**Hand-over note: automatic sowing machine for plug trays**

The customer sows trays under contract in growers' greenhouses and builds up its own field kit. Hand sowing is too slow. It wants a sowing machine with its own tray conveyor: filled trays go in at one end and come out sown at the other, with one operator. We would build 10 a year, at a middle price.

**Trays (fixed):** 8 x 16 cells at 36 mm pitch, 590 x 300 mm over the rim, 45 mm high. Cells are 34 mm wide at the top and 23 mm at the foot. Up to three filled trays are on the machine at once, 10 kg in all.

**Work**
- At least 60 trays an hour.
- A central hollow 8 to 15 mm deep in every cell, then a seed in it. Damp compost pushes back with about 30 N a cell.
- Round vegetable seed, 1 to 2.5 mm, up to 50 mg. At least 95% of cells should hold exactly one.
- Seed lots change several times a day. Left-over seed must come out without tools and be kept.

**Moving and siting**
- It travels by van and is wheeled over concrete by two people: at most 110 kg and 2400 mm long.
- It must pass a 1000 mm greenhouse door as it stands.
- Trays run 650 to 850 mm above the floor, for a standing operator.
- The air is damp, with peat dust about. The control cabinet needs IP54.
- An emergency stop within reach at each end.

**Supplies:** 220 V single phase, at most 350 W, and compressed air at 0.55 MPa.

**Our side:** we are a small machine-building shop. Ten a year pays for no moulds or press tools, and two fitters assemble each machine with hand tools.

---

**What one row has to do**

Sixty trays an hour is 60 s a tray. Trays are 590 mm long, so the next one starts at least 17 pitches (612 mm) behind. Handling one row of eight at a time, I have 60 / 17 = 3.5 s a step. A head for all 128 cells would be faster, but needs 128 pick-up points to keep clean. Eight are enough.

The loads are small: 8 x 30 = 240 N to press a row of hollows, and at a friction of 0.2 about 20 N to slide 10 kg of trays. Position matters more. The seed must land in a hollow made several rows earlier.

**Moving the tray by its own cells**

A belt is the obvious conveyor, but a tray can creep on it, and then the machine needs sensing for every row. I push on the cell walls instead. The tray slides on a fixed stainless deck, 2100 x 530 mm and 1.5 mm thick, between two 10 mm rods that guide the feet of the cells with 1.5 mm of play a side.

Eight pawls hang in pairs from a carriage above. The first three pairs are 576 mm apart, exactly 16 pitches, so they all stop a tray in the same phase. The last pair only clears sown trays. Each pawl bites 5 mm into a cell and rides over the wall on the way back, while the pegs hold the tray below them and friction holds the others. The stroke is 52 mm: one pitch plus 16 mm for the pawl to drop in.

A twin-rod cylinder of 20 mm bore gives 0.5 MPa x 628 mm² = 314 N, ample against 20 N for the trays and a lighter carriage. Speed is the limit: at 75 mm/s a released tray coasts 75² / (2 x 0.2 x 9810) = 1.4 mm. That doesn't add up from row to row, because the next push ends at the same stop.

The carriage runs on two 10 mm stainless rods in six dry acetal bushes, which need no oil near seed and peat. The longest span is 898 mm. With 4 N from a pawl bar at its middle and its own weight, a rod sags about 1.2 mm as a simple beam. That deepens the bite by as much, and a screw over each pawl's heel takes it out again. The third pair of pawls hangs from short stubs. Each would turn on its single rod, so tie bars hold them to a full-width bar. The stops lie off the cylinder's axis, so a floating joint spares its rods from the carriage's tilt.

**Pressing the hollows**

The dibbler is a twin-rod cylinder of 25 mm bore with 40 mm stroke. Its two rods are also the guide, which saves separate pillars. It gives 490 N against 240 N. A 20 mm bore would leave only 30% in hand. Eight acetal pegs end 11.5 mm below the tray's rim and lift 28.5 mm clear of it.

The reaction goes into a 40 x 40 mm bridge, 530 mm long. With I = 9.4 cm⁴ it bends 490 x 530³ / (48 x 70 000 x 94 000) = 0.23 mm.

**Lifting single seeds**

Suction needles take seed from a shaken trough. A needle of 0.8 mm bore at 5 kPa holds 2.5 mN, five times the weight of a 50 mg seed. A small ring blower makes the suction, since an ejector would use compressed air all the time. A bleed valve sets the level for each seed, and a puff of air releases the seeds and clears the needles.

The drop line is 396 mm, eleven pitches, after the pegs, so both work at the same halt. The needles must travel from trough to funnels. A slide at 45 degrees is simplest, but its tips would run straight into the trough's lip, 20 mm to the side and 20 mm above them. So two unequal links at each end carry the needle bar, and a cylinder moves it. The tips leave the seed within about 8 degrees of vertical, then swing over. In all they move 36 mm sideways and 46 mm up. Funnels and 10 mm bore tubes take each seed to 6.5 mm above the tray.

The trough is 1 mm stainless sheet on four rubber mounts, with an air vibrator. A clear hopper ends about 4 mm above its floor, so the seed layer tops itself up. Its front and back walls narrow at 45 degrees; on a step of 27 degrees, seed with a friction above 0.5 would stay lying. A hinged gate in the throat adjusts the level or shuts off the seed with a thumb screw. A drain cover with one knurled nut lets the rest be brushed into a cup.

**A frame that can be set and moved**

I considered a welded steel frame. Square tube of 40 x 2 mm weighs 2.4 kg/m against 1.6 kg/m for 40 mm aluminium profile. It also needs paint and fixes every station for good. In slotted profile, posts and bridges slide until the rows agree. The side beams and legs are 40 x 80 mm, and 100 mm braked casters put the deck at 751.5 mm.

**Making ten a year**

Profiles are sawn to length, and some are drilled or tapped. Sheet parts are laser-cut and folded, which asks for plain bends and holes away from them. Plates are sawn from flat bar, then drilled and tapped. Pegs, bushes and sleeves are turned. The hopper's acrylic is laser-cut, bent hot and cemented. Stainless, anodised aluminium, brass and acetal stand up to the damp. Zinc-plated screws and slot nuts will rust, and must become stainless. Cylinders, valves, blower, needles, casters and switchgear are bought. Nothing needs a mould or press tool.

**Air, wiring and stopping**

The valve island and air unit sit on the operator's beam, with 6 mm tubes to each cylinder and 10 mm suction hose from the needles to the filter. The control desk is a welded steel box without vents, with a bought sealed door, sealed switches and five cable glands. Latching stops sit on the desk and at the infeed. Either one cuts the valve supply and dumps the air. Reset moves nothing; only Start refills the cylinders, slowly.

**Assembly and service**

The slot nuts go in first. Then come frame, casters, blower, deck, and posts with the carriage threaded on its rods. Pawls, feed cylinder and dibbler follow, then trough, bench-built needle head and hopper, and last valves, desk, tubes and wires. Apart from welds and press fits, two fitters need only hand tools. Needles pull off their tapers by hand. A tray of another pitch needs its own peg bar, manifold and funnel bar.

**Check against the brief**

- Output: met on the set times. 3.1 s x 17 = 52.7 s, 68 trays an hour. Valve lag and the needles' pause in the seed come on top; 0.4 s a row is left for them, to be timed.
- Hollow: depth met, 11.5 mm in full cells and 8 mm in those 3.5 mm short, with twice the force needed. The seed may miss it: tube and hollow, 10 and 15 mm wide, allow 2.5 mm of shift, and only 1 mm in the short cells, where the hollow is 12 mm wide. The guides allow 3 mm. They must be set closer, to 0.4 mm a side.
- Three trays, 10 kg: met. They take 2 x 612 + 590 = 1814 mm of the 2100 mm deck.
- One seed in 95% of cells: to be tested for each seed. Seeds near 2.5 mm may bridge under the 4 mm throat; the trough must then be set lower.
- Seed change without tools: no tool is needed, but whether the hopper empties without brushing is to be tested.
- Mass: 80 to 90 kg by estimate without the covers, against 110 kg; to be weighed with them.
- Length: met, 2100 mm of 2400 mm.
- Door: met against 1000 mm. The width is about 845 mm over the desk door, with the casters swung out on the other side.
- Tray height: met, 751.5 mm in 650 to 850 mm.
- Supplies: 220 V and 0.55 MPa are met. Power is about 200 W / 0.7 for the blower, if its motor is 70% efficient, plus 40 W for controls: 326 W against 350 W. That isn't shown until measured; an efficiency under 65% takes a smaller blower.
- IP54 cabinet: designed for, to be tested.
- Stops at both ends: met, 360 mm from the infeed end and 250 mm from the outfeed end.
- Price: not costed; to be worked out from quotes.

The weakest point is safety, and here the need is missed: the model has no guards, and pegs and feed stops can pinch. I traded guards for open access, but with 490 N behind the pegs that trade is wrong. Before any machine is released, dibbler, needle head and carriage need covers, and any cover that opens for a seed change must dump the air. Their shape has to be worked out round the moving carriage, and their switches into the stop circuit. The tray openings are the hard part: where a 45 mm tray passes, an arm can follow for some 850 mm, and the pegs are only 590 mm from the deck's infeed end. The air must still be dumped before anyone sets anything, and the customer's risk assessment may call for more. The dry bushes will also wear in peat dust, and their life is untested; a long run before release must show whether they need wipers.

design.py (build123d, millimetres) builds the pieces and their assembly, and ends with product, the parts list, where each made piece names the folder of its shop programs. Its other words: bodies: what moves as one, the first standing still; joins: how the copies of a body hold; joints: a tree, each at 0 in the pose drawn; stops: copies that meet at the end of a range; loops: pins that close a linkage; cables: drawn only; order: each copy with the way it comes from, and how far; show: about six seconds of the product at work; carries: the load of its use; yearly: how many are made in a year; spec: the ratings, loads, sizes and flows of such a product; drives: what moves each axis; tools: tool points with their payload. Part 1 of 4:

FILE: design.py
"""Pneumatic needle seeder for 128-cell plug trays. Trays run toward +x; the operator stands at +y."""
import math
from collections import namedtuple

from build123d import *


RIGHT, BACK, UP = Vector(1, 0, 0), Vector(0, 1, 0), Vector(0, 0, 1)
LEFT, FRONT, DOWN = -RIGHT, -BACK, -UP
ORIGIN = Vector(0, 0, 0)
SIDES = (-1, 1)
STANDING = (Align.CENTER, Align.CENTER, Align.MIN)
TAP_DRILL = {3: 2.5, 4: 3.3, 5: 4.2, 6: 5, 8: 6.8, 12: 10.2}
THREAD_PITCH = {3: 0.5, 4: 0.7, 5: 0.8, 6: 1, 8: 1.25, 10: 1, 12: 1.75, 16: 1.5, 22: 1}
CLEARANCE = {3: 3.4, 4: 4.5, 5: 5.5, 6: 6.6, 8: 9}
CAP_HEAD = {3: (5.5, 2.5), 4: (7, 3), 5: (8.5, 4), 6: (10, 5), 8: (13, 6)}  # ISO 4762: head, key
BUTTON_HEAD = {4: (7.6, 2.5), 5: (9.5, 3), 6: (10.5, 4), 8: (14, 5)}  # ISO 7380: head, key
NUT = {4: (7, 3.2), 5: (8, 4.7), 6: (10, 5.2), 8: (13, 6.8), 16: (22, 5)}  # across flats, height
WASHER = (16, 1.6, 8.4)  # ISO 7089, M8: outside, thickness, hole
NYLON_WASHER, THRUST_WASHER = (9, 0.8, 4.3), (20, 2, 10.5)  # nylon, M4 and M10
FOAM_T, FOAM_GAP = 3, 2  # closed-cell foam, free and squeezed

# The tray: 8 x 16 cells, 590 x 300 over its rim. Trays of another pitch take their own peg bar, manifold and funnel bar.
PITCH, TRAY_H, CELL_TOP, CELL_FOOT = 36, 45, 34, 23
CELLS = [(k - 3.5) * PITCH for k in range(8)]

# T-slot profiles and their corner brackets; shoulder, floor and void are measured from the core
Series = namedtuple("Series", "size slot lip cavity shoulder floor core void wall corner")
S40 = Series(40, 8.2, 3, 10.2, 12, 6.8, 6.8, 12.2, 2, 3)
S30 = Series(30, 6.4, 2.2, 7, 8.4, 5.5, 5, 9, 1.8, 2)
Bracket = namedtuple("Bracket", "leg width wall hole screw")
BRACKET_40, BRACKET_30 = Bracket(40, 36, 5, 24, 8), Bracket(28, 28, 3.5, 15, 6)
CAP_T, CAP_GRIP = 4, 0.2

# Frame
BEAM_L, BEAM_Y, BEAM_TOP = 1700, 285, 750
BEAM_Z, BEAM_BOTTOM = BEAM_TOP - 40, BEAM_TOP - 80
UPPER_SLOT, LOWER_SLOT = BEAM_Z + 20, BEAM_Z - 20
INNER_Y, OUTER_Y = BEAM_Y - 20, BEAM_Y + 20
LEG_X, LEG_L, CORE_THREAD = 600, 520, 22
LEG_BOTTOM = BEAM_BOTTOM - LEG_L
KEY_HOLE, KEY_HOLES = 7, [BEAM_L / 2 + side * LEG_X + core for side in SIDES for core in (-20, 20)]
RAIL_L, RAIL_Z = 2 * LEG_X - 80, 180
RAIL_TOP = RAIL_Z + 15
BEARERS_X = (-620, -450, 150, 620)
FOOT_T, FOOT_COUNTERBORE = 15, (15, 8.5)
WHEEL_D, WHEEL_W, TRAIL, RACE_H = 100, 26, 44, 17
CASTER_H = LEG_BOTTOM - FOOT_T
SHEET = 1.5
DECK_L, DECK_FLANGE, DECK_NOTCH, DECK_SCREWS_X = 2100, 40, 124, (-830, -700, -150, 300, 700, 830)
DECK_Z = BEAM_TOP + SHEET
DECK_PATH = [(-INNER_Y + SHEET / 2, SHEET - DECK_FLANGE), (-INNER_Y + SHEET / 2, SHEET / 2), (INNER_Y - SHEET / 2, SHEET / 2), (INNER_Y - SHEET / 2, SHEET - DECK_FLANGE)]
SHELF_X, SHELF_W, SHELF_L = 17, 156, 556
ANGLE_T, ANGLE_L, ANGLE_SPAN, ANGLE_SCREW_X = 2, 596, 536, 83
ANGLE_PATH = [(52, ANGLE_T / 2), (95, ANGLE_T / 2), (95, -56)]
BLOWER_Y, BLOWER_AXIS, BLOWER_FOOT = -28, 98, 3.5
BLOWER_AT = Vector(SHELF_X, BLOWER_Y, RAIL_TOP + ANGLE_T + SHEET)
BLOWER_HOLES = [(side * 66, y) for side in SIDES for y in (90, 150)]

# Tray guides
GUIDE_D, GUIDE_PLAY, GUIDE_FLARE_X, GUIDE_FLARE_L, GUIDE_FLARE, GUIDE_R = 10, 1.5, -885, 160, 11, 40
GUIDE_Y = CELLS[-1] + CELL_FOOT / 2 + GUIDE_PLAY + GUIDE_D / 2  # set in their clamps to the feet of the outer cells, under the rim
GUIDE_Z = DECK_Z + GUIDE_D / 2
ARM_D, LONG_ARM_X, LONG_ARM_L, SHORT_ARM_X, SHORT_ARM_L = 8, -500, 223, 470, 153
CLAMP, CLAMP_SCREW_X, CLAMP_ARM_X = (30, 20, 16), -8, 6

# Posts and bridges, from the infeed on
INFEED_X, DIBBLER_POST_X, HEAD_POST_X, HOPPER_POST_X, OUTFEED_X = -635, -402, -103, 268, 727
END_POST_L, POST_L, TALL_POST_L = 205, 325, 380
DIBBLER_BRIDGE_Z, HEAD_BRIDGE_Z, HOPPER_BRIDGE_Z = 967, 1085, 1007
INFEED_BRIDGE_X, OUTFEED_BRIDGE_X, BUSH_STUB_X = INFEED_X - 30, OUTFEED_X - 30, HOPPER_POST_X - 35
GUIDE_BRIDGE_L, BUSH_STUB_L = 2 * (OUTER_Y - CAP_T), 105

# Twin-rod cylinders: x along the rods, the nose at 0; out is the extension as drawn
Twin = namedtuple("Twin", "bore rod spread width height length stroke out mounts ports port_side plate_screw plate_holes")
FEED_CYL = Twin(20, 10, 14, 62, 25, 168, 100, 11, (-35, -95), (-157, -45), 1, 4, [(-23, 0), (23, 0)])
DIBBLER_CYL = Twin(25, 12, 17, 73, 30, 112, 40, 40, (-25, -85), (-101, -70), -1, 5, [(0, -9), (0, 9)])
HEAD_CYL = Twin(20, 10, 14, 62, 25, 108, 40, 40, (-35, -65), (-97, -45), 1, 4, [(-23, 0), (23, 0)])
END_PLATE_T, END_PLATE_GAP, ROD_COVER, PISTON_L, MOUNT_SINK, GROOVE = 10, 2, 30, 20, 4.5, 4
REED_L, REED_H, ELBOW_H, ELBOW_L = 22, 7, 10, 20

# Pawl carriage
ROD_D, ROD_Y, ROD_Z, ROD_START, ROD_L = 10, 222, 885, -978, 1920
BUSH_SEAT, BUSH_D, BUSH_BORE, BUSH_L, BUSH_FLANGE = 14, 14.1, 10.3, 34, (18, 2)
CLIP_Z, CLIP_GROOVE = 30.2, (13.4, 1.1)  # DIN 471, 14
CARRIAGE_BAR_L, STUB_L, TIE_L, TIE_Y, TIE_START = 490, 150, 300, 144, 304
LEAD_BAR_X, TIE_BAR_X, LAST_BAR_X = -826, 508, 824
SECOND_BAR_X, STUB_X = LEAD_BAR_X + 16 * PITCH, LEAD_BAR_X + 32 * PITCH
FEED_STROKE, FEED_BACK = PITCH + 16, 10  # a pawl needs the pitch and 4 mm more to drop into the next cell
FEED_AHEAD = FEED_STROKE - FEED_BACK
PUSH_SPEED, RETURN_SPEED = 75, 150  # mm/s, by the two throttles; at a friction of 0.2 the tray coasts 1.4 mm after the push
LINK_T, PIVOT_D, PIVOT_PLAY = 3, 10, 0.3
SLEEVE_D, SLEEVE_BORE, SLEEVE_L, SLEEVE_FLANGE = 9.94, 6.2, LINK_T + PIVOT_PLAY, (15, 3)
PAWL_Y = CELLS[-1] + CELL_TOP / 2 - 5  # the blade runs between the hollow (7.5 from the cell's middle) and the cell's side (16.5)
PAWL_DROP, PAWL_LIFT, PAWL_BITE, PAWL_REACH = 22, 34, 5, 96.5  # its upright face pushes the top 5 mm of a cell wall, which centres a row under the pegs
PAWL_TIP = DECK_Z + TRAY_H - PAWL_BITE - (ROD_Z - 15 - PAWL_DROP)
HEEL_X, HEEL_Y, HEEL_Z, HEEL_SCREW_L = -28, 2.7, 3, 30  # the screw over the heel sets the bite for trays 30 to 50 high
PAWL_OUTLINE = [  # x, z, corner radius
    (HEEL_X - 5, HEEL_Z, 1), (-18, HEEL_Z, 6), (-3, 12, 10), (59, -10, 4), (76, 10, 9), (96, -4, 9), (74, -28, 5),
    (PAWL_REACH, PAWL_TIP + 8, 2), (PAWL_REACH, PAWL_TIP, 1), (PAWL_REACH - 4, PAWL_TIP, 2), (60, -39, 30), (-4, -10, 10), (HEEL_X - 5, -7, 3),
]
PAWL_EAR, PAWL_EAR_HOLE = (79, -4), 7
HANGER_XS, HANGER_YS, HANGER_H, HANGER_LEG, HANGER_FLANGE, HANGER_SCREW_Y = (-13, 35), (-10, 30), 30, 10, 8, 17
FEED_Y, FEED_NOSE_X, FEED_PLATE, FEED_PLATE_X, FEED_PLATE_SCREWS_Y = 14, 764, (80, 100, 10), 699, (-41, 41)
PUSH_PLATE, PUSH_PLATE_Y, PUSH_SCREWS_Y = (8, 120, 70), -10, (-25, 35)
DRIVE_PLATE, FLOAT_D, FLOAT_HOLE, FLOAT_FLANGE, FLOAT_SCREWS_Y = (6, 60, 20), 20, 21, 5, (-16, 16)
DRIVE_FACE_X = FEED_NOSE_X + FEED_CYL.out + END_PLATE_GAP + END_PLATE_T
FLOAT_L = LAST_BAR_X - 15 - DRIVE_FACE_X - DRIVE_PLATE[0]
FEED_Z = ROD_Z + 15 + FEED_PLATE[2] + FEED_CYL.height / 2
FRONT_STOP_Y, FRONT_STOP_L, BACK_STOP_Y, BACK_STOP_L = -53, 230, 110, 230
STOP_RING, STOP_SLEEVE, MOST_AHEAD = (36, 12), (26, 36), 60

# Dibbler
DIBBLER_PLATE, DIBBLER_PLATE_SCREWS_Y, DIBBLER_NOSE_Z = (15, 120, 80), (-48, 48), 912
DIBBLER_X = DIBBLER_POST_X - 20 - DIBBLER_PLATE[0] - DIBBLER_CYL.height / 2
PEG_BAR, PEG_COUNTERBORE = (30, 276, 25), (10, 6)
PEG_BAR_Z = DIBBLER_NOSE_Z - DIBBLER_CYL.out - END_PLATE_GAP - END_PLATE_T - PEG_BAR[2]
PEG_D, PEG_L, PEG_TIP_D, PEG_TIP_L, PEG_THREAD = 17, 50, 5, 14, 14

# Needle head
HEAD_BAR_L, HEAD_BAR_Z, HANGER_Y = 436, 906, 198
HEAD_BAR_TOP = HEAD_BAR_Z + 15
HANGER_L = HEAD_BRIDGE_Z - 20 - HEAD_BAR_TOP
MANIFOLD_AT, MANIFOLD_D, MANIFOLD_BORE, MANIFOLD_L, SUCTION_PORT_Y, PLUG_THREAD = Vector(-16, 0, 903), 16, 8, 320, -40, 10
JOURNAL_SEAT, JOURNAL_D, DIMPLE, DIMPLE_PILOT = 15, 14.96, 3.5, (1.5, 2)  # the couplers' seats on the manifold
HEAD_SLOPE, TRUNNION_REACH, EYE_REACH = 45, 86, 16
HEAD_WAY = Vector(math.cos(math.radians(HEAD_SLOPE)), 0, -math.sin(math.radians(HEAD_SLOPE)))
HEAD_TOP = HEAD_WAY.cross(BACK)
TRUNNION = MANIFOLD_AT - HEAD_WAY * TRUNNION_REACH
NOSE_REACH = EYE_REACH + END_PLATE_T + END_PLATE_GAP + HEAD_CYL.out
LOWER_PIVOT, UPPER_PIVOT = Vector(-76, 0, 937), Vector(-83, 0, 976)  # the four-bar's fixed pivots
LOWER_PIN, UPPER_PIN = Vector(-21, 0, 927), Vector(-17, 0, 957)  # its pins on the coupler
LOWER_LINK_L, UPPER_LINK_L, LINK_W = (LOWER_PIN - LOWER_PIVOT).length, (UPPER_PIN - UPPER_PIVOT).length, 17
STAND_FOOT, LINK_FACE_Y = Vector(HEAD_POST_X, 0, HEAD_BAR_TOP), 148
COUPLER_T, COUPLER_HUB, COUPLER_END, STAND_T, STAND_TOE = 10, 14, 8, 12, 12
JOURNAL_Y, COUPLER_Y = LINK_FACE_Y - COUPLER_T, LINK_FACE_Y - COUPLER_T / 2
CRADLE, CRADLE_CHEEK, CRADLE_FLOOR, CRADLE_GAP = (67, 80, 30), 24, 10, HEAD_CYL.width + 0.4  # the cheeks end 15 short of the rod-end port
CRADLE_HOLES_X = [x + TRUNNION_REACH - NOSE_REACH for x in HEAD_CYL.mounts]
CRADLE_AXIS = CRADLE_FLOOR + HEAD_CYL.height / 2
YOKE_FLOAT, YOKE_END, YOKE_SCREWS_Y = 1, 11, (-20, 20)  # a folded leg may stand 1 mm off to either side
YOKE_Y = CRADLE[1] / 2 + THRUST_WASHER[1] + YOKE_FLOAT + LINK_T / 2
TRUNNION_SLEEVE_L = THRUST_WASHER[1] + LINK_T + 2 * YOKE_FLOAT
YOKE_PIVOT = TRUNNION - STAND_FOOT
YOKE_PATH = [(-YOKE_Y, YOKE_PIVOT.Z + YOKE_END + 1), (-YOKE_Y, LINK_T / 2), (YOKE_Y, LINK_T / 2), (YOKE_Y, YOKE_PIVOT.Z + YOKE_END + 1)]
EYE, EYE_W, EYE_FLANGE, EYE_BORE = (25, 58, 30), 20, 5, MANIFOLD_D + 0.25  # the drawn tube varies by 0.08 either way
ADAPTER_HEX, LUER_L, LUER_TIP, LUER_TAPER, LUER_GRIP = 3, 9, 4, 0.06, 7  # ISO 80369-7 Luer slip cone
HUB_L, CANNULA_L = 17, 25
NEEDLE_REACH = MANIFOLD_D / 2 + ADAPTER_HEX + LUER_L - LUER_GRIP + HUB_L + CANNULA_L

# Funnels and drop tubes, a whole number of rows after the pegs
DROP_X = DIBBLER_X + 11 * PITCH
FUNNEL_BAR, FUNNEL_BAR_Z, FUNNEL_MOUTH, STRAP_Y, STRAP_W, STRAP_SCREW_Z = (30, 290, 25), 847, 25, 72, 20, 12
DROP_TUBE_D, DROP_BORE, DROP_TUBE_L, DROP_SEAT = 12, 10, 54, (12.1, 10)
STRAP_X = DROP_X - FUNNEL_BAR[0] / 2 - LINK_T / 2 - HEAD_POST_X
STRAP_HOLE_Z = FUNNEL_BAR_Z + STRAP_SCREW_Z - (HEAD_BAR_Z - 15)
STRAP_PATH = [(-12, -LINK_T / 2), (STRAP_X, -LINK_T / 2), (STRAP_X, STRAP_HOLE_Z - 9)]

# Vibrating trough, from its low line under the needle tips
TROUGH_AT = MANIFOLD_AT + DOWN * (NEEDLE_REACH + 4)
TROUGH_T, TROUGH_L, TROUGH_BACK, TROUGH_FALL, TROUGH_LIP = 1, 300, 161, 2, (-20, 24)
TROUGH_PATH = [TROUGH_LIP, (0, 0), (TROUGH_BACK, TROUGH_FALL), (TROUGH_BACK, 53)]
TROUGH_END = [(TROUGH_LIP[0] - 3, TROUGH_LIP[1] + 3), (TROUGH_LIP[0] - 3, -3), (TROUGH_BACK + 3, -3), (TROUGH_BACK + 3, 55), (130, 55)]
FLOOR_WAY = Vector(TROUGH_BACK, 0, TROUGH_FALL).normalized()
FLOOR_UP = FLOOR_WAY.cross(BACK)
MOUNT_D, MOUNT_L = 15, 15
MOUNTS = [FLOOR_WAY * x + BACK * y for x in (25, 140) for y in (-60, 60)]  # under the floor, round the centre of gravity
DRAIN = [(0.2, 0.5, 1), (30, 0.9, 2), (30, 12, 2), (-9.4, 12, 1)]  # flush with floor and lip, in the operator's end
DRAIN_STUD, DRAIN_COVER, DRAIN_COVER_AT = (11, 21), (52, 32), (0, -8)
VIBRATOR, VIBRATOR_AT, VIBRATOR_SCREWS_X = (44, 26, 20), (106, 22), (-16, 16)
TAG_T, TAG_OUTLINE = 0.5, [(10, 10), (-12, 10), (-25, -14), (-60, -80), (-18, -102), (21, -36)]
HOPPER_HANGER_L, TROUGH_ARM_W, TROUGH_ARM_T, TROUGH_ARM_R = 65, 150, 6, 10
TROUGH_ARM_SCREWS_Z = (940, HOPPER_BRIDGE_Z - 20 - (S40.size / 4 - 1))  # the upper slot nut stops under the bridge
TROUGH_ARM_X = HOPPER_POST_X - 20 - TROUGH_ARM_T / 2 - TROUGH_AT.X
TROUGH_ARM_DROP = FLOOR_UP * (TROUGH_T / 2 + MOUNT_L + TROUGH_ARM_T / 2)
TROUGH_ARM_PATH = [*((p.X, p.Z) for p in (FLOOR_WAY * x - TROUGH_ARM_DROP for x in (13, 194))), (TROUGH_ARM_X, 60), (TROUGH_ARM_X, 144)]

# Clear seed hopper, from the middle of its bridge's left face
HOPPER_AT = Vector(HOPPER_POST_X - 20, 0, HOPPER_BRIDGE_Z)
HOPPER_W, ACRYLIC, HOPPER_R = 150, 5, 10
NEEDLE_DIP = 2  # the seed levels out at the throat's edge: 2 above the needle tips, 5.5 above the low line and 18 under the lip
THROAT_Z = MANIFOLD_AT.Z - NEEDLE_REACH + NEEDLE_DIP - HOPPER_BRIDGE_Z
THROAT_FRONT, THROAT_BACK = -131.5, -114.5
GATE_T, GATE_W, GATE_L, GATE_GAP, GATE_THREAD = 8, HOPPER_W - 2 * ACRYLIC - 0.5, 46, 0.5, 13
GATE_AT = Vector(THROAT_FRONT, HOPPER_W / 2 - ACRYLIC, THROAT_Z + GATE_L)
GATE_PIN, GATE_PIN_SEAT, GATE_PIN_HOLE, GATE_HANDLE_Y, WALL_OVER_GATE = (4, 30), 16, 18, -25, GATE_T / 2 + GATE_GAP
# Swung back, the gate meets the back wall and shuts the hopper; swung forward until its handle meets the front wall, it raises the seed by 7 mm.
GATE_SHUT = math.degrees(math.asin((THROAT_BACK - ACRYLIC / 2 - THROAT_FRONT) / math.hypot(GATE_L, GATE_T / 2)) - math.atan2(GATE_T / 2, GATE_L))
GATE_OPEN = math.degrees(math.atan2(WALL_OVER_GATE, ACRYLIC / 2) - math.asin(GATE_PIN[0] / 2 / math.hypot(WALL_OVER_GATE, ACRYLIC / 2)))
HOPPER_SIDE = [(-3, 162), (-174, 220), (-174, 77.5), (-134, 37.5), (-134, -90), (-160, -135), (-160, THROAT_Z), (-112, THROAT_Z), (-112, -94), (-6, 12), (-6, 74), (-3, 74)]
HOPPER_FRONT_PATH = [(-171.5, 218), (-171.5, 78.5), (THROAT_FRONT, 38.5), (THROAT_FRONT, GATE_AT.Z + WALL_OVER_GATE)]
HOPPER_BACK_PATH = [(-5.5, 162), (-5.5, 16), (THROAT_BACK, -93), (THROAT_BACK, THROAT_Z)]
HOPPER_HOLE, HOPPER_PAD = 5, (22, 52)  # the pads take up 0.9 either way in the thickness of each side
HOPPER_CHEEK_Y = HOPPER_W / 2 + FOAM_GAP + LINK_T / 2
HOPPER_BRACKET_PATH = [(-42, -HOPPER_CHEEK_Y), (-LINK_T / 2, -HOPPER_CHEEK_Y), (-LINK_T / 2, HOPPER_CHEEK_Y), (-42, HOPPER_CHEEK_Y)]
HOPPER_BRACKET_Z, HOPPER_BRACKET_SCREWS_Y, HOPPER_SCREWS = (-16, 72), (-45, 45), [(-26, 30), (-26, 58)]
HOPPER_PAD_AT = Vector(HOPPER_SCREWS[0][0], 0, (HOPPER_SCREWS[0][1] + HOPPER_SCREWS[1][1]) / 2)
HOPPER_BACK_SCREWS = [(y, 50) for y in (-36, 0, 36)]

# Air and signal units behind the far beam, by the x of their middles
AIR_UNIT_X, JUNCTION_X, FILTER_X, ISLAND_X, EAR_T = 310, -270, -40, 150, 3.5
AIR_UNIT_EARS, JUNCTION_EARS, FILTER_EARS, ISLAND_EARS = 58, 82, 66, 72
STATIONS_X, OUTLETS_Y, UNIT_TOP = (-40, -20, 0, 20, 40), (9, 22), 20
SOCKETS_X, SOCKET_Y = [(k - 3.5) * 17 for k in range(8)], 36
THROTTLE_L, BLAST_STATION, VIBRATOR_STATION = 22, 2, 3
CABLE_HANGERS_X, CABLE_HANGER_W = (-385, -150, 52), 20
CABLE_HANGER_PATH = [(ANGLE_T / 2, -12), (ANGLE_T / 2, 30), (50, 30), (50, 70)]
SUCTION_VALVE_Z, SUCTION_VALVE_EARS = 935, 42
STOP_BOX_X, STOP_BOX, STOP_BOX_WALL, STOP_BOX_EARS = -690, (68, 55, 68), 5, 44

# Control desk, from the middle of its bottom rear edge
DESK_AT = Vector(670, OUTER_Y, 500)
DESK_W, DESK_D, DESK_H, DESK_SLOPE, DESK_RIDGE, DESK_T = 400, 130, 358, 38, 14, 1
DESK_RISE = math.tan(math.radians(DESK_SLOPE))
DESK_X = (DESK_W - DESK_T) / 2
DESK_PATH = [(-DESK_X, DESK_D), (-DESK_X, DESK_T / 2), (DESK_X, DESK_T / 2), (DESK_X, DESK_D)]
COVER_Y, COVER_TOP = DESK_D + DESK_T / 2, DESK_H + DESK_T / 2
COVER_PATH = [(0, -DESK_T / 2), (COVER_Y, -DESK_T / 2), (COVER_Y, COVER_TOP - (COVER_Y - DESK_RIDGE) * DESK_RISE), (DESK_RIDGE, COVER_TOP), (0, COVER_TOP)]
DESK_FACE = Vector(0, DESK_RISE, 1).normalized()
BUTTON_AT = Vector(0, 95, COVER_TOP - (95 - DESK_RIDGE) * DESK_RISE) + DESK_FACE * DESK_T / 2
BUTTONS_X = {"Emergency stop": 130, "Reset button": 60, "Stop button": 5, "Start button": -50, "Mode switch": -105}
BUTTON_HOLE, BUTTON_L, INLET_L = 22.5, 42, 25  # IEC 60947-5-1 panel holes
DOOR_Z, DOORWAY, DOORWAY_R, DOOR_FLANGE, DOOR_COLLAR, DOOR_T = 134, (346, 210), 4, (22, 5), (5, 19), 4
DOOR_SCREWS = [(i * (DOORWAY[0] / 2 + 13), k * (DOORWAY[1] / 2 + 13)) for i in (-1, 0, 1) for k in (-1, 0, 1) if i or k]
DOOR_HINGE, DOOR_KNUCKLES = Vector(-DOORWAY[0] / 2 - 11, 0, DOOR_COLLAR[1] + DOOR_T / 2), (-60, 60)
SEAL_EDGES, SEAL_ROOM = (2.5, 19.5), 0.5  # from the doorway's edge
DESK_SCREWS = [(x, z - DESK_AT.Z) for x in (-160, 160) for z in (LOWER_SLOT, UPPER_SLOT)]
DIN_L, DIN_Z, DIN_SCREWS_X, CLINCH_HOLE, STANDOFF_D, STANDOFF_L = 340, 100, (-160, 160), 5.4, 4.2, 8  # EN 60715 rail, 35 x 7.5
GLANDS = {"blower": (-1, 60, 20), "sensors": (-1, 45, 182), "valves": (-1, 85, 218), "stop": (-1, 88, 180), "outfeed": (1, 54, 185)}  # wall, y, z
INLET_AT, MAIN_SWITCH_AT, EARTH_AT = (95, 45), (95, 115), (162, 45)
LOCK_WASHER_T, LUG_T, LUG_REACH, LUG_WIRE = 0.5, 0.8, 15, 2.2
BOARD, BOARD_AT = (100, 70, 1.6), (-40, 200)
BOARD_HOLES = [(x, y) for x in (-45, 45) for y in (-30, 30)]
BOARD_PLUGS = {"supply": (-36, 12), "controller": (-8, -27), "valves": (8, 27), "contactor": (42, -3)}
CONTACTOR, RELAY, CONTROLLER, SUPPLY, BREAKER = (45, 100, 90), (22.5, 99, 114), (100, 90, 75), (40, 90, 95), (36, 84, 70)  # wide, high, deep
CONTACTOR_X, RELAY_X, CONTROLLER_X, SUPPLY_X, BREAKER_X = -125, -86, -18, 62, 118


# ---------------------------------------------------------------- features shared by the pieces

def boss(at, along, d, length, mode=Mode.ADD):
    with Locations(Plane(at, z_dir=along)):
        Cylinder(d / 2, length, align=STANDING, mode=mode)


def hole(at, along, d, depth):
    boss(at, along, d, depth, Mode.SUBTRACT)


def pilot_depth(d, depth):
    return depth + 3 * THREAD_PITCH[d]


def blind_thread(at, along, d, depth):
    hole(at, along, d, depth)
    hole(at, along, TAP_DRILL[d], pilot_depth(d, depth))


def block(xs, ys, zs, mode=Mode.ADD):
    with Locations((min(xs), min(ys), min(zs))):
        Box(*(abs(b - a) for a, b in (xs, ys, zs)), align=Align.MIN, mode=mode)


def hexagon(flats, z, height, mode=Mode.ADD):
    with BuildSketch(Plane.XY.offset(z)) as outline:
        RegularPolygon(flats / 2, 6, major_radius=False)
    extrude(outline.sketch, height, mode=mode)


def turned(points, plane=Plane.XZ, axis=Axis.Z):
    """Revolves a half section of (radius, height) points."""
    with BuildSketch(plane) as half:
        Polygon(*points, align=None)
    revolve(half.sketch.faces(), axis)


def rounded(corners, plane=Plane.XY):
    """An outline through (x, y, corner radius)."""
    with BuildSketch(plane) as outline:
        Polygon(*[corner[:2] for corner in corners], align=None)
        for x, y, radius in corners:
            if radius:
                fillet(outline.vertices().sort_by_distance((x, y, 0))[0], radius)
    return outline.sketch


def folded(path, thickness, plane, radius=None):
    """The section of a sheet bent along this middle line; the inner radius is one thickness unless given."""
    radius = radius or thickness
    points = [Vector(*p) for p in path]
    ways = [(b - a).normalized() for a, b in zip(points, points[1:])]
    faces = {-1: [], 1: []}
    for point, before, after in zip(points, ways[:1] + ways, ways + ways[-1:]):
        mitre, turn = UP.cross(before + after) / (1 + before.dot(after)), before.cross(after).Z
        for side, corners in faces.items():
            corner = point + mitre * (side * thickness / 2)
            corners.append((corner.X, corner.Y, 0 if abs(turn) < 1e-9 else radius + thickness * (turn * side < 0)))
    return rounded(faces[-1] + faces[1][::-1], plane)


def lobed(circles, plane):
    """The smooth outline round (x, y, radius) circles, given anticlockwise."""
    with BuildSketch(plane) as outline:
        corners = []
        for (x0, y0, r0), (x1, y1, r1) in zip(circles, circles[1:] + circles[:1]):
            normal = math.atan2(y1 - y0, x1 - x0) - math.acos((r0 - r1) / math.hypot(x1 - x0, y1 - y0))
            corners += [(x + r * math.cos(normal), y + r * math.sin(normal)) for x, y, r in ((x0, y0, r0), (x1, y1, r1))[not r0:]]
        Polygon(*corners, align=None)
        for x, y, radius in circles:
            if radius:
                with Locations((x, y)):
                    Circle(radius)
    return outline.sketch


# ---------------------------------------------------------------- T-slot profiles, along z from 0

def profile_section(series, double=False):
    half, cores = series.size / 2, (-series.size / 2, series.size / 2) if double else (0,)
    root = series.cavity - series.shoulder + series.floor
    flank = [(series.floor, root), (series.shoulder, series.cavity), (half - series.lip, series.cavity), (half - series.lip, series.slot / 2), (half, series.slot / 2)]
    void = half - series.wall - series.void
    with BuildSketch() as section:
        RectangleRounded(series.size * len(cores), series.size, series.corner)
        for x, angle in [(cores[-1], 0), (cores[0], 180), *((x, angle) for x in cores for angle in (90, 270))]:
            with Locations(Location((x, 0), angle)):
                Polygon(*[(u, -v) for u, v in flank], *flank[::-1], align=None, mode=Mode.SUBTRACT)
        with Locations(*[(x, 0) for x in cores]):
            Circle(series.core / 2, mode=Mode.SUBTRACT)
        with GridLocations(2 * (cores[-1] + series.void) + void, 2 * series.void + void, 2, 2):
            RectangleRounded(void, void, 1, mode=Mode.SUBTRACT)
        if double:
            quarter = [(half - series.floor, root), (half - series.void, root + series.void - series.floor), (half - series.void, half - series.wall)]
            upper = quarter + [(-u, v) for u, v in quarter[::-1]]
            Polygon(*upper, *[(-u, -v) for u, v in upper], align=None, mode=Mode.SUBTRACT)
    return section.sketch


def plain_profile(series, length):
    with BuildPart() as bar:
        extrude(profile_section(series), length)
    return bar.part


def make_side_beam():
    with BuildPart() as beam:
        extrude(profile_section(S40, double=True), BEAM_L)
        for z in KEY_HOLES:  # the key reaches the leg screws through these
            hole((40, 0, z), LEFT, KEY_HOLE, 80)
    return beam.part


def make_leg():
    with BuildPart() as leg:
        extrude(profile_section(S40, double=True), LEG_L)
        for x in (-20, 20):
            hole((x, 0, 0), UP, 8, CORE_THREAD)
            hole((x, 0, LEG_L), DOWN, 8, CORE_THREAD)
    return leg.part


def make_long_rail():
    return plain_profile(S30, RAIL_L)


def make_short_rail():
    return plain_profile(S30, 2 * INNER_Y)


def make_cross_member():
    return plain_profile(S40, 2 * INNER_Y)


def make_post():
    return plain_profile(S40, POST_L)


def make_tall_post():
    return plain_profile(S40, TALL_POST_L)


def make_end_post():
    return plain_profile(S30, END_POST_L)


def make_hopper_hanger():
    return plain_profile(S40, HOPPER_HANGER_L)


def make_tie_bar():
    return plain_profile(S30, TIE_L)


def make_head_hanger():
    return plain_profile(S40, HANGER_L)


def make_head_bar():
    return plain_profile(S30, HEAD_BAR_L)


def guide_bridge(stop_y, stop_d):
    with BuildPart() as bridge:
        extrude(profile_section(S30), GUIDE_BRIDGE_L)
        for side in SIDES:
            hole((15, 0, GUIDE_BRIDGE_L / 2 + side * ROD_Y), LEFT, BUSH_SEAT, 30)
        hole((15, 0, GUIDE_BRIDGE_L / 2 + stop_y), LEFT, stop_d + 1, 30)
    return bridge.part


def make_infeed_bridge():
    return guide_bridge(BACK_STOP_Y, 6)


def make_outfeed_bridge():
    return guide_bridge(FRONT_STOP_Y, 8)


def make_bush_stub():
    with BuildPart() as stub:
        extrude(profile_section(S30), BUSH_STUB_L)
        hole((15, 0, GUIDE_BRIDGE_L / 2 - ROD_Y), LEFT, BUSH_SEAT, 30)
    return stub.part


def clamped_bar(length, ends):
    """A carriage rod passes through each of these ends, and a set screw in the core bears on it."""
    reach = CARRIAGE_BAR_L / 2 - ROD_Y
    with BuildPart() as bar:
        extrude(profile_section(S30), length)
        for z, way in ends:
            hole((15, 0, z + way.Z * reach), LEFT, ROD_D + 0.1, 30)
            hole((0, 0, z), way, 6, reach)
    return bar.part


def make_carriage_bar():
    return clamped_bar(CARRIAGE_BAR_L, [(0, UP), (CARRIAGE_BAR_L, DOWN)])


def make_stub_bar():
    return clamped_bar(STUB_L, [(0, UP)])


# ---------------------------------------------------------------- frame, deck and guides

def make_foot_plate():
    with BuildPart() as plate:
        Box(80, 40, FOOT_T, align=STANDING)
        hole(ORIGIN, UP, 12, FOOT_T)
        for x in (-20, 20):
            hole((x, 0, 0), UP, CLEARANCE[8], FOOT_T)
            hole((x, 0, FOOT_T), DOWN, *FOOT_COUNTERBORE)
    return plate.part


def make_deck():
    with BuildPart() as deck:
        extrude(folded(DECK_PATH, SHEET, Plane.YZ), DECK_L / 2, both=True)
        fillet(deck.edges().filter_by(Axis.Y).group_by(Axis.Z)[0], 6)
        for side in SIDES:
            for x in BEARERS_X:  # the flanges clear the bearers and their brackets
                block((x - DECK_NOTCH / 2, x + DECK_NOTCH / 2), (side * (INNER_Y - 4), side * INNER_Y), (-DECK_FLANGE, SHEET), Mode.SUBTRACT)
            for x in DECK_SCREWS_X:
                hole((x, side * INNER_Y, UPPER_SLOT - BEAM_TOP), FRONT * side, CLEARANCE[6], SHEET)
    return deck.part


def make_shelf_angle():
    """Drawn from the shelf's middle. Its holes are mirrored, so that it serves on either side."""
    with BuildPart() as angle:
        extrude(folded(ANGLE_PATH, ANGLE_T, Plane.XZ), ANGLE_L / 2, both=True)
        web, bottom = ANGLE_PATH[-1]
        for side in SIDES:
            block((web - 2 * ANGLE_T, web + ANGLE_T), (side * ANGLE_SPAN / 2, side * ANGLE_L / 2), (bottom, ANGLE_T), Mode.SUBTRACT)
            hole((ANGLE_SCREW_X, side * BEAM_Y, 0), UP, CLEARANCE[6], ANGLE_T)
            for x, y in BLOWER_HOLES[2:]:
                hole((x, side * (BLOWER_Y + y), 0), UP, CLEARANCE[8], ANGLE_T)
    return angle.part


def make_shelf():
    with BuildPart() as shelf:
        Box(SHELF_W, SHELF_L, SHEET)
        fillet(shelf.edges().filter_by(Axis.Z), 2)
        with Locations(*[(x, BLOWER_Y + y) for x, y in BLOWER_HOLES]):
            Hole(CLEARANCE[8] / 2)
    return shelf.part


def make_tray_guide():
    flare = math.radians(GUIDE_FLARE)
    with BuildPart() as guide:
        with BuildLine():
            FilletPolyline((DECK_L / 2, 0), (GUIDE_FLARE_X, 0), (GUIDE_FLARE_X - GUIDE_FLARE_L * math.cos(flare), GUIDE_FLARE_L * math.sin(flare)), radius=GUIDE_R)
        with BuildSketch(Plane.YZ.offset(DECK_L / 2)):
            Circle(GUIDE_D / 2)
        sweep()
    return guide.part


def round_bar(d, length, bore=0):
    with BuildPart() as rod:
        Cylinder(d / 2, length, align=STANDING)
        if bore:
            hole(ORIGIN, UP, bore, length)
    return rod.part


def make_long_arm():
    return round_bar(ARM_D, LONG_ARM_L)


def make_short_arm():
    return round_bar(ARM_D, SHORT_ARM_L)


def make_guide_clamp():
    with BuildPart() as clamp:
        Box(*CLAMP, align=STANDING)
        hole((CLAMP_SCREW_X, 0, 0), UP, CLEARANCE[6], CLAMP[2])
        hole((CLAMP_ARM_X, -CLAMP[1] / 2, GUIDE_Z - BEAM_TOP), BACK, ARM_D + 0.2, CLAMP[1])
        hole((CLAMP_ARM_X, 0, GUIDE_Z - BEAM_TOP), UP, 5, CLAMP[2])
    return clamp.part


# ---------------------------------------------------------------- tray feed

def make_carriage_rod():
    with BuildPart() as rod:
        Cylinder(ROD_D / 2, ROD_L, align=STANDING)
        chamfer(rod.edges().filter_by(GeomType.CIRCLE), 0.3)
    return rod.part


def flanged_bush(d, length, flange, bore):
    """The shoulder is at z = 0, the flange below it."""
    with BuildPart() as bush:
        Cylinder(d / 2, length, align=STANDING)
        chamfer(bush.edges().sort_by(Axis.Z)[-1], 0.3)
        boss(ORIGIN, DOWN, *flange)
        hole((0, 0, length), DOWN, bore, length + flange[1])
    return bush.part


def make_rod_bush():
    with BuildPart() as bush:
        add(flanged_bush(BUSH_D, BUSH_L, BUSH_FLANGE, BUSH_BORE))
        with BuildSketch(Plane.XY.offset(CLIP_Z)):
            Circle(BUSH_D)
            Circle(CLIP_GROOVE[0] / 2, mode=Mode.SUBTRACT)
        extrude(amount=CLIP_GROOVE[1], mode=Mode.SUBTRACT)
    return bush.part


def make_pivot_sleeve():
    return flanged_bush(SLEEVE_D, SLEEVE_L, SLEEVE_FLANGE, SLEEVE_BORE)


def make_trunnion_sleeve():
    return flanged_bush(SLEEVE_D, TRUNNION_SLEEVE_L, SLEEVE_FLANGE, SLEEVE_BORE)


def make_pawl():
    """The heel behind the pivot bears on its screw while the point pushes."""
    with BuildPart() as pawl:
        extrude(rounded(PAWL_OUTLINE), LINK_T / 2, both=True)
        Hole(PIVOT_D / 2)
        with Locations(PAWL_EAR):
            Hole(PAWL_EAR_HOLE / 2)
    return pawl.part


def make_pawl_hanger():
    """The face that bears under the bar is at z = 0, the pawl's side at y = 0; x points toward the heel."""
    with BuildPart() as hanger:
        block(HANGER_XS, HANGER_YS, (0, HANGER_FLANGE))
        block(HANGER_XS, (0, HANGER_LEG), (0, HANGER_H))
        hole((0, HANGER_SCREW_Y, 0), UP, CLEARANCE[6], HANGER_FLANGE)
        hole((0, 0, PAWL_DROP), BACK, 6, HANGER_LEG)
        hole((-HEEL_X, -HEEL_Y, 0), UP, 5, HANGER_FLANGE)
    return hanger.part


def make_feed_plate():
    with BuildPart() as plate:
        Box(*FEED_PLATE, align=STANDING)
        for y in FEED_PLATE_SCREWS_Y:
            hole((OUTFEED_BRIDGE_X - FEED_PLATE_X, y, 0), UP, CLEARANCE[6], FEED_PLATE[2])
        for x in FEED_CYL.mounts:
            hole((FEED_NOSE_X + x - FEED_PLATE_X, 0, 0), UP, 4, FEED_PLATE[2])
    return plate.part


def make_push_plate():
    """The face on the last bar is at x = 0, the bar's slot at z = 0."""
    thick, width, height = PUSH_PLATE
    with BuildPart() as plate:
        block((-thick, 0), (PUSH_PLATE_Y - width / 2, PUSH_PLATE_Y + width / 2), (-15, height - 15))
        for y in PUSH_SCREWS_Y:
            hole((0, y, 0), LEFT, CLEARANCE[6], thick)
        hole((0, FEED_Y, FEED_Z - ROD_Z), LEFT, FLOAT_HOLE, thick)
        for y in FLOAT_SCREWS_Y:
            hole((0, FEED_Y + y, FEED_Z - ROD_Z), LEFT, 4, thick)
        hole((0, FRONT_STOP_Y, 0), LEFT, 8, thick)
    return plate.part


def make_drive_plate():
    """The face on the cylinder's end plate is at x = 0; the floating joint screws into its middle."""
    with BuildPart() as plate:
        Box(*DRIVE_PLATE, align=(Align.MIN, Align.CENTER, Align.CENTER))
        hole(ORIGIN, RIGHT, 6, DRIVE_PLATE[0])
        for y, _ in FEED_CYL.plate_holes:
            hole((0, y, 0), RIGHT, CLEARANCE[4], DRIVE_PLATE[0])
    return plate.part


# ---------------------------------------------------------------- dibbler

def make_dibbler_plate():
    thick = DIBBLER_PLATE[0]
    with BuildPart() as plate:
        Box(*DIBBLER_PLATE, align=(Align.MAX, Align.CENTER, Align.CENTER))
        for y in DIBBLER_PLATE_SCREWS_Y:
            hole((0, y, 0), LEFT, CLEARANCE[8], thick)
        for x in DIBBLER_CYL.mounts:
            hole((0, 0, DIBBLER_NOSE_Z - x - DIBBLER_BRIDGE_Z), LEFT, 4, thick)
    return plate.part


def make_peg_bar():
    with BuildPart() as bar:
        Box(*PEG_BAR, align=STANDING)
        for y in CELLS:
            hole((0, y, 0), UP, CLEARANCE[5], PEG_BAR[2])
            hole((0, y, PEG_BAR[2]), DOWN, *PEG_COUNTERBORE)
        for _, x in DIBBLER_CYL.plate_holes:
            hole((x, 0, 0), UP, CLEARANCE[5], PEG_BAR[2])
    return bar.part


def make_peg():
    with BuildPart() as peg:
        turned([(0, 0), (PEG_D / 2, 0), (PEG_D / 2, PEG_L - PEG_TIP_L), (PEG_TIP_D / 2, PEG_L), (0, PEG_L)])
        blind_thread(ORIGIN, UP, 5, PEG_THREAD)
    return peg.part


# ---------------------------------------------------------------- needle head

def link(length):
    with BuildPart() as plate:
        with BuildSketch(), Locations((length / 2, 0)):
            SlotCenterToCenter(length, LINK_W)
        extrude(amount=LINK_T / 2, both=True)
        with Locations((0, 0), (length, 0)):
            Hole(PIVOT_D / 2)
    return plate.part


def make_lower_link():
    return link(LOWER_LINK_L)


def make_upper_link():
    return link(UPPER_LINK_L)


def make_pivot_stand():
    """Drawn lying: y is up. It stands on the head bar at y = 0, and its heel hooks over the bar's edge."""
    outline = [(-12, 0, 1), (15, 0, 2), (15, -14, 1), (36, -14, 8), (36, 20, 20), (29, 64, 8), (11, 64, 8), (11, STAND_TOE, 4.5), (-12, STAND_TOE, 2)]
    with BuildPart() as stand:
        extrude(rounded(outline), STAND_T / 2, both=True)
        with Locations(*[((p - STAND_FOOT).X, (p - STAND_FOOT).Z) for p in (LOWER_PIVOT, UPPER_PIVOT)]):
            Hole(3)
        with Locations((11.7, -3.3)):
            Hole(4.5)  # relief for the bar's edge
        hole(ORIGIN, BACK, CLEARANCE[6], STAND_TOE)
    return stand.part


def make_coupler():
    """Drawn lying: y is up, the manifold at the origin."""
    lower, upper = [((p - MANIFOLD_AT).X, (p - MANIFOLD_AT).Z) for p in (LOWER_PIN, UPPER_PIN)]
    with BuildPart() as coupler:
        extrude(lobed([(0, 0, COUPLER_HUB), (*upper, COUPLER_END)], Plane.XY), COUPLER_T / 2, both=True)
        Hole(JOURNAL_SEAT / 2)
        with Locations(lower, upper):
            Hole(3)
        hole(ORIGIN, RIGHT, 5, COUPLER_HUB)
    return coupler.part


def make_manifold():
    """Each coupler stops on a shoulder, and its cone screw finds a dimple that is drilled in the jig of the needle ports."""
    with BuildPart() as tube:
        boss((0, -MANIFOLD_L / 2, 0), BACK, JOURNAL_D, MANIFOLD_L)
        chamfer(tube.edges().filter_by(GeomType.CIRCLE), 0.3)
        boss((0, -JOURNAL_Y, 0), BACK, MANIFOLD_D, 2 * JOURNAL_Y)
        hole((0, -MANIFOLD_L / 2, 0), BACK, MANIFOLD_BORE, MANIFOLD_L)
        for side in SIDES:
            with Locations(Plane((JOURNAL_D / 2, side * COUPLER_Y, 0), z_dir=RIGHT)):
                CounterSinkHole(DIMPLE_PILOT[0] / 2, DIMPLE / 2, DIMPLE_PILOT[1], 90)
            hole((0, side * MANIFOLD_L / 2, 0), FRONT * side, 10, PLUG_THREAD)
            hole((0, side * MANIFOLD_L / 2, 0), FRONT * side, 9, pilot_depth(10, PLUG_THREAD))
        for y in CELLS:
            hole((0, y, 0), DOWN, 5, MANIFOLD_D)
        hole((0, SUCTION_PORT_Y, 0), UP, 6, MANIFOLD_D)
    return tube.part


def make_rod_eye():
    """The face on the cylinder's end plate is at z = 0."""
    with BuildPart() as eye:
        Box(EYE[0], EYE[1], EYE_FLANGE, align=STANDING)
        Box(EYE[0], EYE_W, EYE[2], align=STANDING)
        hole((0, -EYE_W / 2, EYE_REACH), BACK, EYE_BORE, EYE_W)
        for y, _ in HEAD_CYL.plate_holes:
            hole((0, y, 0), UP, CLEARANCE[4], EYE_FLANGE)
    return eye.part


def make_cradle():
    with BuildPart() as cradle:
        Box(CRADLE_CHEEK, *CRADLE[1:], align=STANDING)
        block((CRADLE_CHEEK / 2 - CRADLE[0], 0), (-CRADLE[1] / 2, CRADLE[1] / 2), (0, CRADLE_FLOOR))
        with Locations((0, 0, CRADLE_FLOOR)):
            Box(CRADLE_CHEEK, CRADLE_GAP, CRADLE[2], align=STANDING, mode=Mode.SUBTRACT)
        for x in CRADLE_HOLES_X:
            hole((x, 0, 0), UP, 4, CRADLE_FLOOR)
        hole((0, -CRADLE[1] / 2, CRADLE_AXIS), BACK, 6, CRADLE[1])
    return cradle.part


def make_cylinder_yoke():
    with BuildPart() as side_view:
        extrude(lobed([(-15, 18, 0), (15, 18, 0), (YOKE_PIVOT.X, YOKE_PIVOT.Z, YOKE_END)], Plane.XZ), YOKE_Y + LINK_T, both=True)
        Box(30, 2 * (YOKE_Y + LINK_T), 18, align=STANDING)
    with BuildPart() as yoke:
        extrude(folded(YOKE_PATH, LINK_T, Plane.YZ), YOKE_PIVOT.X + 2 * YOKE_END, both=True)
        add(side_view.part, mode=Mode.INTERSECT)
        hole(YOKE_PIVOT + FRONT * (YOKE_Y + LINK_T), BACK, PIVOT_D, 2 * (YOKE_Y + LINK_T))
        for y in YOKE_SCREWS_Y:
            hole((0, y, 0), UP, CLEARANCE[6], LINK_T)
    return yoke.part


# ---------------------------------------------------------------- seed path

def make_funnel_bar():
    width, _, height = FUNNEL_BAR
    with BuildPart() as bar:
        Box(*FUNNEL_BAR, align=STANDING)
        with Locations(*[(0, y, height) for y in CELLS]):
            CounterSinkHole(DROP_BORE / 2, FUNNEL_MOUTH / 2, counter_sink_angle=90)
        for y in CELLS:
            hole((0, y, 0), UP, *DROP_SEAT)
        for side in SIDES:
            blind_thread((-width / 2, side * STRAP_Y, STRAP_SCREW_Z), RIGHT, 5, 12)
    return bar.part


def make_funnel_strap():
    with BuildPart() as strap:
        extrude(folded(STRAP_PATH, LINK_T, Plane.XZ), STRAP_W / 2, both=True)
        hole(ORIGIN, DOWN, CLEARANCE[6], LINK_T)
        hole((STRAP_X - LINK_T / 2, 0, STRAP_HOLE_Z), RIGHT, CLEARANCE[5], LINK_T)
    return strap.part


def make_drop_tube():
    return round_bar(DROP_TUBE_D, DROP_TUBE_L, DROP_BORE)


def make_trough():
    with BuildPart() as trough:
        extrude(folded(TROUGH_PATH, TROUGH_T, Plane.XZ), TROUGH_L / 2, both=True)
        for seat in MOUNTS:
            hole(seat - FLOOR_UP * TROUGH_T / 2, FLOOR_UP, 4, TROUGH_T)
    return trough.part


def make_trough_end():
    """Left-over seed is brushed along the low line and out through the drain, into a cup on the deck."""
    with BuildPart() as end:
        extrude(rounded([(x, y, 2) for x, y in TROUGH_END]), TROUGH_T / 2, both=True)
        extrude(rounded(DRAIN), TROUGH_T, both=True, mode=Mode.SUBTRACT)
        with Locations(DRAIN_STUD):
            Hole(2)
    return end.part


def make_drain_cover():
    with BuildPart() as cover:
        with BuildSketch(), Locations(DRAIN_COVER_AT):
            RectangleRounded(*DRAIN_COVER, 3)
        extrude(amount=SHEET / 2, both=True)
        Hole(CLEARANCE[4] / 2)
    return cover.part


def make_vibrator_end():
    with BuildPart() as end:
        extrude(rounded([(x, y, 2) for x, y in TROUGH_END]), TROUGH_T / 2, both=True)
        with Locations(*[(VIBRATOR_AT[0] + x, VIBRATOR_AT[1]) for x in VIBRATOR_SCREWS_X]):
            Hole(CLEARANCE[4] / 2)
    return end.part


def make_trough_arm():
    """Drawn from the trough's low line. It reaches under the floor, so that all four mounts are pressed alike."""
    with BuildPart() as arm:
        extrude(folded(TROUGH_ARM_PATH, TROUGH_ARM_T, Plane.XZ, TROUGH_ARM_R), TROUGH_ARM_W / 2, both=True)
        for seat in MOUNTS:
            hole(seat - TROUGH_ARM_DROP - FLOOR_UP * TROUGH_ARM_T / 2, FLOOR_UP, CLEARANCE[4], TROUGH_ARM_T)
        for z in TROUGH_ARM_SCREWS_Z:
            hole((TROUGH_ARM_X - TROUGH_ARM_T / 2, 0, z - TROUGH_AT.Z), RIGHT, CLEARANCE[6], TROUGH_ARM_T)
    return arm.part


def make_hose_tag():
    with BuildPart() as tag:
        extrude(rounded([(x, y, 2) for x, y in TAG_OUTLINE]), TAG_T / 2, both=True)
        Hole(6.5)  # clears the hose fitting and its gasket
    return tag.part


def make_hopper_side():
    with BuildPart() as side:
        with BuildSketch():
            Polygon(*HOPPER_SIDE, align=None)
            with Locations(*HOPPER_SCREWS):
                Circle(HOPPER_HOLE / 2, mode=Mode.SUBTRACT)
            with Locations((GATE_AT.X, GATE_AT.Z)):
                Circle(GATE_PIN[0] / 2 + 0.125, mode=Mode.SUBTRACT)
        extrude(amount=ACRYLIC / 2, both=True)
    return side.part


def make_hopper_gate():
    """Its axis is y; the end that the thumb screw clamps is at y = 0."""
    with BuildPart() as gate:
        with BuildSketch(Plane.XZ):
            Circle(GATE_T / 2)
            Rectangle(GATE_T, GATE_L, align=(Align.CENTER, Align.MAX))
        extrude(amount=GATE_W)
        blind_thread(ORIGIN, FRONT, 4, GATE_THREAD)
        hole((0, -GATE_W, 0), BACK, GATE_PIN[0], GATE_PIN_HOLE)
        hole((-GATE_T, GATE_HANDLE_Y, 0), RIGHT, GATE_PIN[0], 2 * GATE_T)
    return gate.part


def make_hopper_pad():
    with BuildPart() as pad:
        with BuildSketch():
            RectangleRounded(*HOPPER_PAD, 2)
        extrude(amount=FOAM_T / 2, both=True)
        with Locations(*[(0, z - HOPPER_PAD_AT.Z) for _, z in HOPPER_SCREWS]):
            Hole(HOPPER_HOLE / 2)
    return pad.part


def hopper_wall(path, screws=()):
    with BuildPart() as wall:
        extrude(folded(path, ACRYLIC, Plane.XZ, HOPPER_R), HOPPER_W / 2 - ACRYLIC, both=True)
        for y, z in screws:
            hole((-LINK_T, y, z), LEFT, HOPPER_HOLE, ACRYLIC)
    return wall.part


def make_hopper_front():
    return hopper_wall(HOPPER_FRONT_PATH)

def make_hopper_back():
    return hopper_wall(HOPPER_BACK_PATH, HOPPER_BACK_SCREWS)


def make_hopper_bracket():
    bottom, top = HOPPER_BRACKET_Z
    with BuildPart() as bracket:
        extrude(folded(HOPPER_BRACKET_PATH, LINK_T, Plane.XY.offset(bottom)), top - bottom, dir=UP)
        for y in HOPPER_BRACKET_SCREWS_Y:
            hole((0, y, 0), LEFT, CLEARANCE[6], LINK_T)
        for x, z in HOPPER_SCREWS:
            hole((x, -HOPPER_W, z), BACK, CLEARANCE[4], 2 * HOPPER_W)
        for y, z in HOPPER_BACK_SCREWS:
            hole((0, y, z), LEFT, CLEARANCE[4], LINK_T)
    return bracket.part


# ---------------------------------------------------------------- control desk

def make_control_box():
    """Back and sides. The cover lies on all their edges, and is welded to them all round."""
    ridge = DESK_RIDGE - DESK_T / 2 * math.tan(math.radians(DESK_SLOPE / 2))
    outline = [(0, 0, 0), (DESK_D, 0, DESK_T), (DESK_D, DESK_H - (DESK_D - ridge) * DESK_RISE, DESK_T), (ridge, DESK_H, DESK_T), (0, DESK_H, 0)]
    with BuildPart() as box:
        extrude(folded(DESK_PATH, DESK_T, Plane.XY), DESK_H, dir=UP)
        extrude(rounded(outline, Plane.YZ), DESK_W, both=True, mode=Mode.INTERSECT)
        for x, z in DESK_SCREWS:
            hole((x, 0, z), BACK, CLEARANCE[6], DESK_T)
        for x, z in [EARTH_AT, *((x, DIN_Z) for x in DIN_SCREWS_X)]:
            hole((x, 0, z), BACK, 4, DESK_T)
        for x, z in BOARD_HOLES:
            hole((BOARD_AT[0] + x, 0, BOARD_AT[1] + z), BACK, STANDOFF_D, DESK_T)
        for side, y, z in GLANDS.values():
            hole((side * DESK_W / 2, y, z), LEFT * side, 16.2, DESK_T)
        for y, z in (INLET_AT, MAIN_SWITCH_AT):
            hole((DESK_W / 2, y, z), LEFT, BUTTON_HOLE, DESK_T)
    return box.part


def doorway_band(inner, outer):
    """The band between these two distances from the doorway's edge."""
    with BuildSketch() as band:
        for by, mode in ((outer, Mode.ADD), (inner, Mode.SUBTRACT)):
            RectangleRounded(DOORWAY[0] + 2 * by, DOORWAY[1] + 2 * by, DOORWAY_R, mode=mode)
    return band.sketch


def make_control_cover():
    """Floor, front and desk top. It has no vents: the steel sheds the 15 W inside at 6 degrees over the room."""
    with BuildPart() as cover:
        extrude(folded(COVER_PATH, DESK_T, Plane.YZ), DESK_W / 2, both=True)
        with BuildSketch(Plane.XZ.offset(-COVER_Y)) as doorway, Locations((0, DOOR_Z)):
            RectangleRounded(*DOORWAY, DOORWAY_R)
        extrude(doorway.sketch, DESK_T, both=True, mode=Mode.SUBTRACT)
        for x, z in DOOR_SCREWS:
            hole((x, DESK_D, DOOR_Z + z), BACK, CLINCH_HOLE, DESK_T)
        for x in BUTTONS_X.values():
            hole(BUTTON_AT + RIGHT * x, -DESK_FACE, BUTTON_HOLE, DESK_T)
    return cover.part


def make_door_seal():
    with BuildPart() as seal:
        extrude(doorway_band(*SEAL_EDGES), FOAM_T / 2, both=True)
        with Locations(*DOOR_SCREWS):
            Hole(CLEARANCE[4] / 2)
    return seal.part


def make_cable_hanger():
    with BuildPart() as hanger:
        extrude(folded(CABLE_HANGER_PATH, ANGLE_T, Plane.YZ), CABLE_HANGER_W / 2, both=True)
        hole(ORIGIN, BACK, CLEARANCE[6], ANGLE_T)
    return hanger.part


def make_driver_board():
    with BuildPart() as board:
        Box(*BOARD, align=STANDING)
        with Locations(*BOARD_HOLES):
            Hole(1.6)
    return board.part


# ---------------------------------------------------------------- bought: fasteners and profile fittings

def cap_screw(d, length):
    head, key = CAP_HEAD[d]
    with BuildPart() as screw:
        turned([(0, -length), (0.4 * d, -length), (d / 2, 0.1 * d - length), (d / 2, 0), (head / 2, 0), (head / 2, 0.9 * d), (0.45 * head, d), (0, d)])
        hexagon(key, 0.45 * d, d, Mode.SUBTRACT)
    return screw.part


def button_screw(d, length):
    (head, key), height = BUTTON_HEAD[d], 0.55 * d
    with BuildPart() as screw:
        with BuildSketch(Plane.XZ):
            with BuildLine():
                Polyline((0.2 * head, height), (0, height), (0, -length), (0.4 * d, -length), (d / 2, 0.1 * d - length), (d / 2, 0), (head / 2, 0), (head / 2, 0.15 * height))
                RadiusArc((head / 2, 0.15 * height), (0.2 * head, height), -0.75 * head)
            make_face()
        revolve(axis=Axis.Z)
        hexagon(key, 0.4 * height, height, Mode.SUBTRACT)
    return screw.part


def threaded_rod(d, length, socket=False):
    with BuildPart() as rod:
        boss(ORIGIN, DOWN, d, length)
        chamfer(rod.edges().sort_by(Axis.Z)[0], 0.6)
        if socket:
            hexagon(d / 2, 0, -0.4 * length, Mode.SUBTRACT)
    return rod.part


def hex_nut(d):
    flats, height = NUT[d]
    with BuildPart() as nut:
        turned([(d / 2, 0), (flats / 2, 0), (0.6 * flats, 0.08 * flats), (0.6 * flats, height - 0.08 * flats), (flats / 2, height), (d / 2, height)])
        hexagon(flats + 0.01, 0, height, Mode.INTERSECT)
    return nut.part


def lock_nut(d, height):
    flats, body = NUT[d]
    with BuildPart() as nut:
        add(hex_nut(d))
        turned([(d / 2, body), (0.47 * flats, body), (0.47 * flats, 0.9 * height), (0.4 * flats, height), (d / 2, height)])
    return nut.part


def make_knurled_nut():
    with BuildPart() as nut:
        turned([(2, 0), (4, 0), (4, 5.2), (8, 5.2), (8, 9.2), (2, 9.2)])
    return nut.part


def make_thumb_screw():
    with BuildPart() as screw:
        turned([(0, -16), (1.6, -16), (2, -15.6), (2, 0), (4, 0), (4, 6), (8, 6), (8, 9.5), (0, 9.5)])
    return screw.part


def make_cone_screw():
    with BuildPart() as screw:
        turned([(0, -8), (0.6, -8), (2.5, -6.1), (2.5, 0), (0, 0)])
        hexagon(2.5, 0, -3, Mode.SUBTRACT)
    return screw.part


def make_gate_pin():
    with BuildPart() as pin:
        boss(ORIGIN, UP, *GATE_PIN)
        chamfer(pin.edges().filter_by(GeomType.CIRCLE), 0.4)
    return pin.part


def make_circlip():
    with BuildPart() as clip:
        with BuildSketch():
            with Locations((0, -0.4)):
                Circle(8.4)
            with Locations((0, 8.2)):
                RectangleRounded(7.6, 4, 1.4)
                Rectangle(1, 6, mode=Mode.SUBTRACT)
                with GridLocations(4.2, 1, 2, 1):
                    Circle(0.85, mode=Mode.SUBTRACT)
            Circle(CLIP_GROOVE[0] / 2, mode=Mode.SUBTRACT)
        extrude(amount=1)
    return clip.part


def make_clinch_nut():
    with BuildPart() as nut:
        turned([(2, -0.9), (CLINCH_HOLE / 2, -0.9), (CLINCH_HOLE / 2, 0), (3.95, 0), (3.95, 2), (2, 2)])
    return nut.part


def slot_nut(series, d):
    """It bears under the slot's lips at z = 0; the slot runs along x. A sprung ball presses on the slot's floor and keeps it where it is put."""
    half, depth = series.cavity - 0.7, series.size / 5 - 1
    floor, ball = series.size / 2 - series.lip - series.floor, series.size / 10 - 0.6
    ball_x = (d / 2 + series.size / 4 - 1) / 2
    with BuildPart() as nut:
        block((-series.size / 4 + 1, series.size / 4 - 1), (-half, half), (-depth, 0))
        chamfer(nut.edges().filter_by(Axis.X).group_by(Axis.Z)[0], depth / 2.5)
        hole(ORIGIN, DOWN, d, depth)
        boss((ball_x, 0, -depth), DOWN, ball + 0.6, floor - depth - ball / 3)
        with Locations((ball_x, 0, ball / 2 - floor)):
            Sphere(ball / 2)
    return nut.part
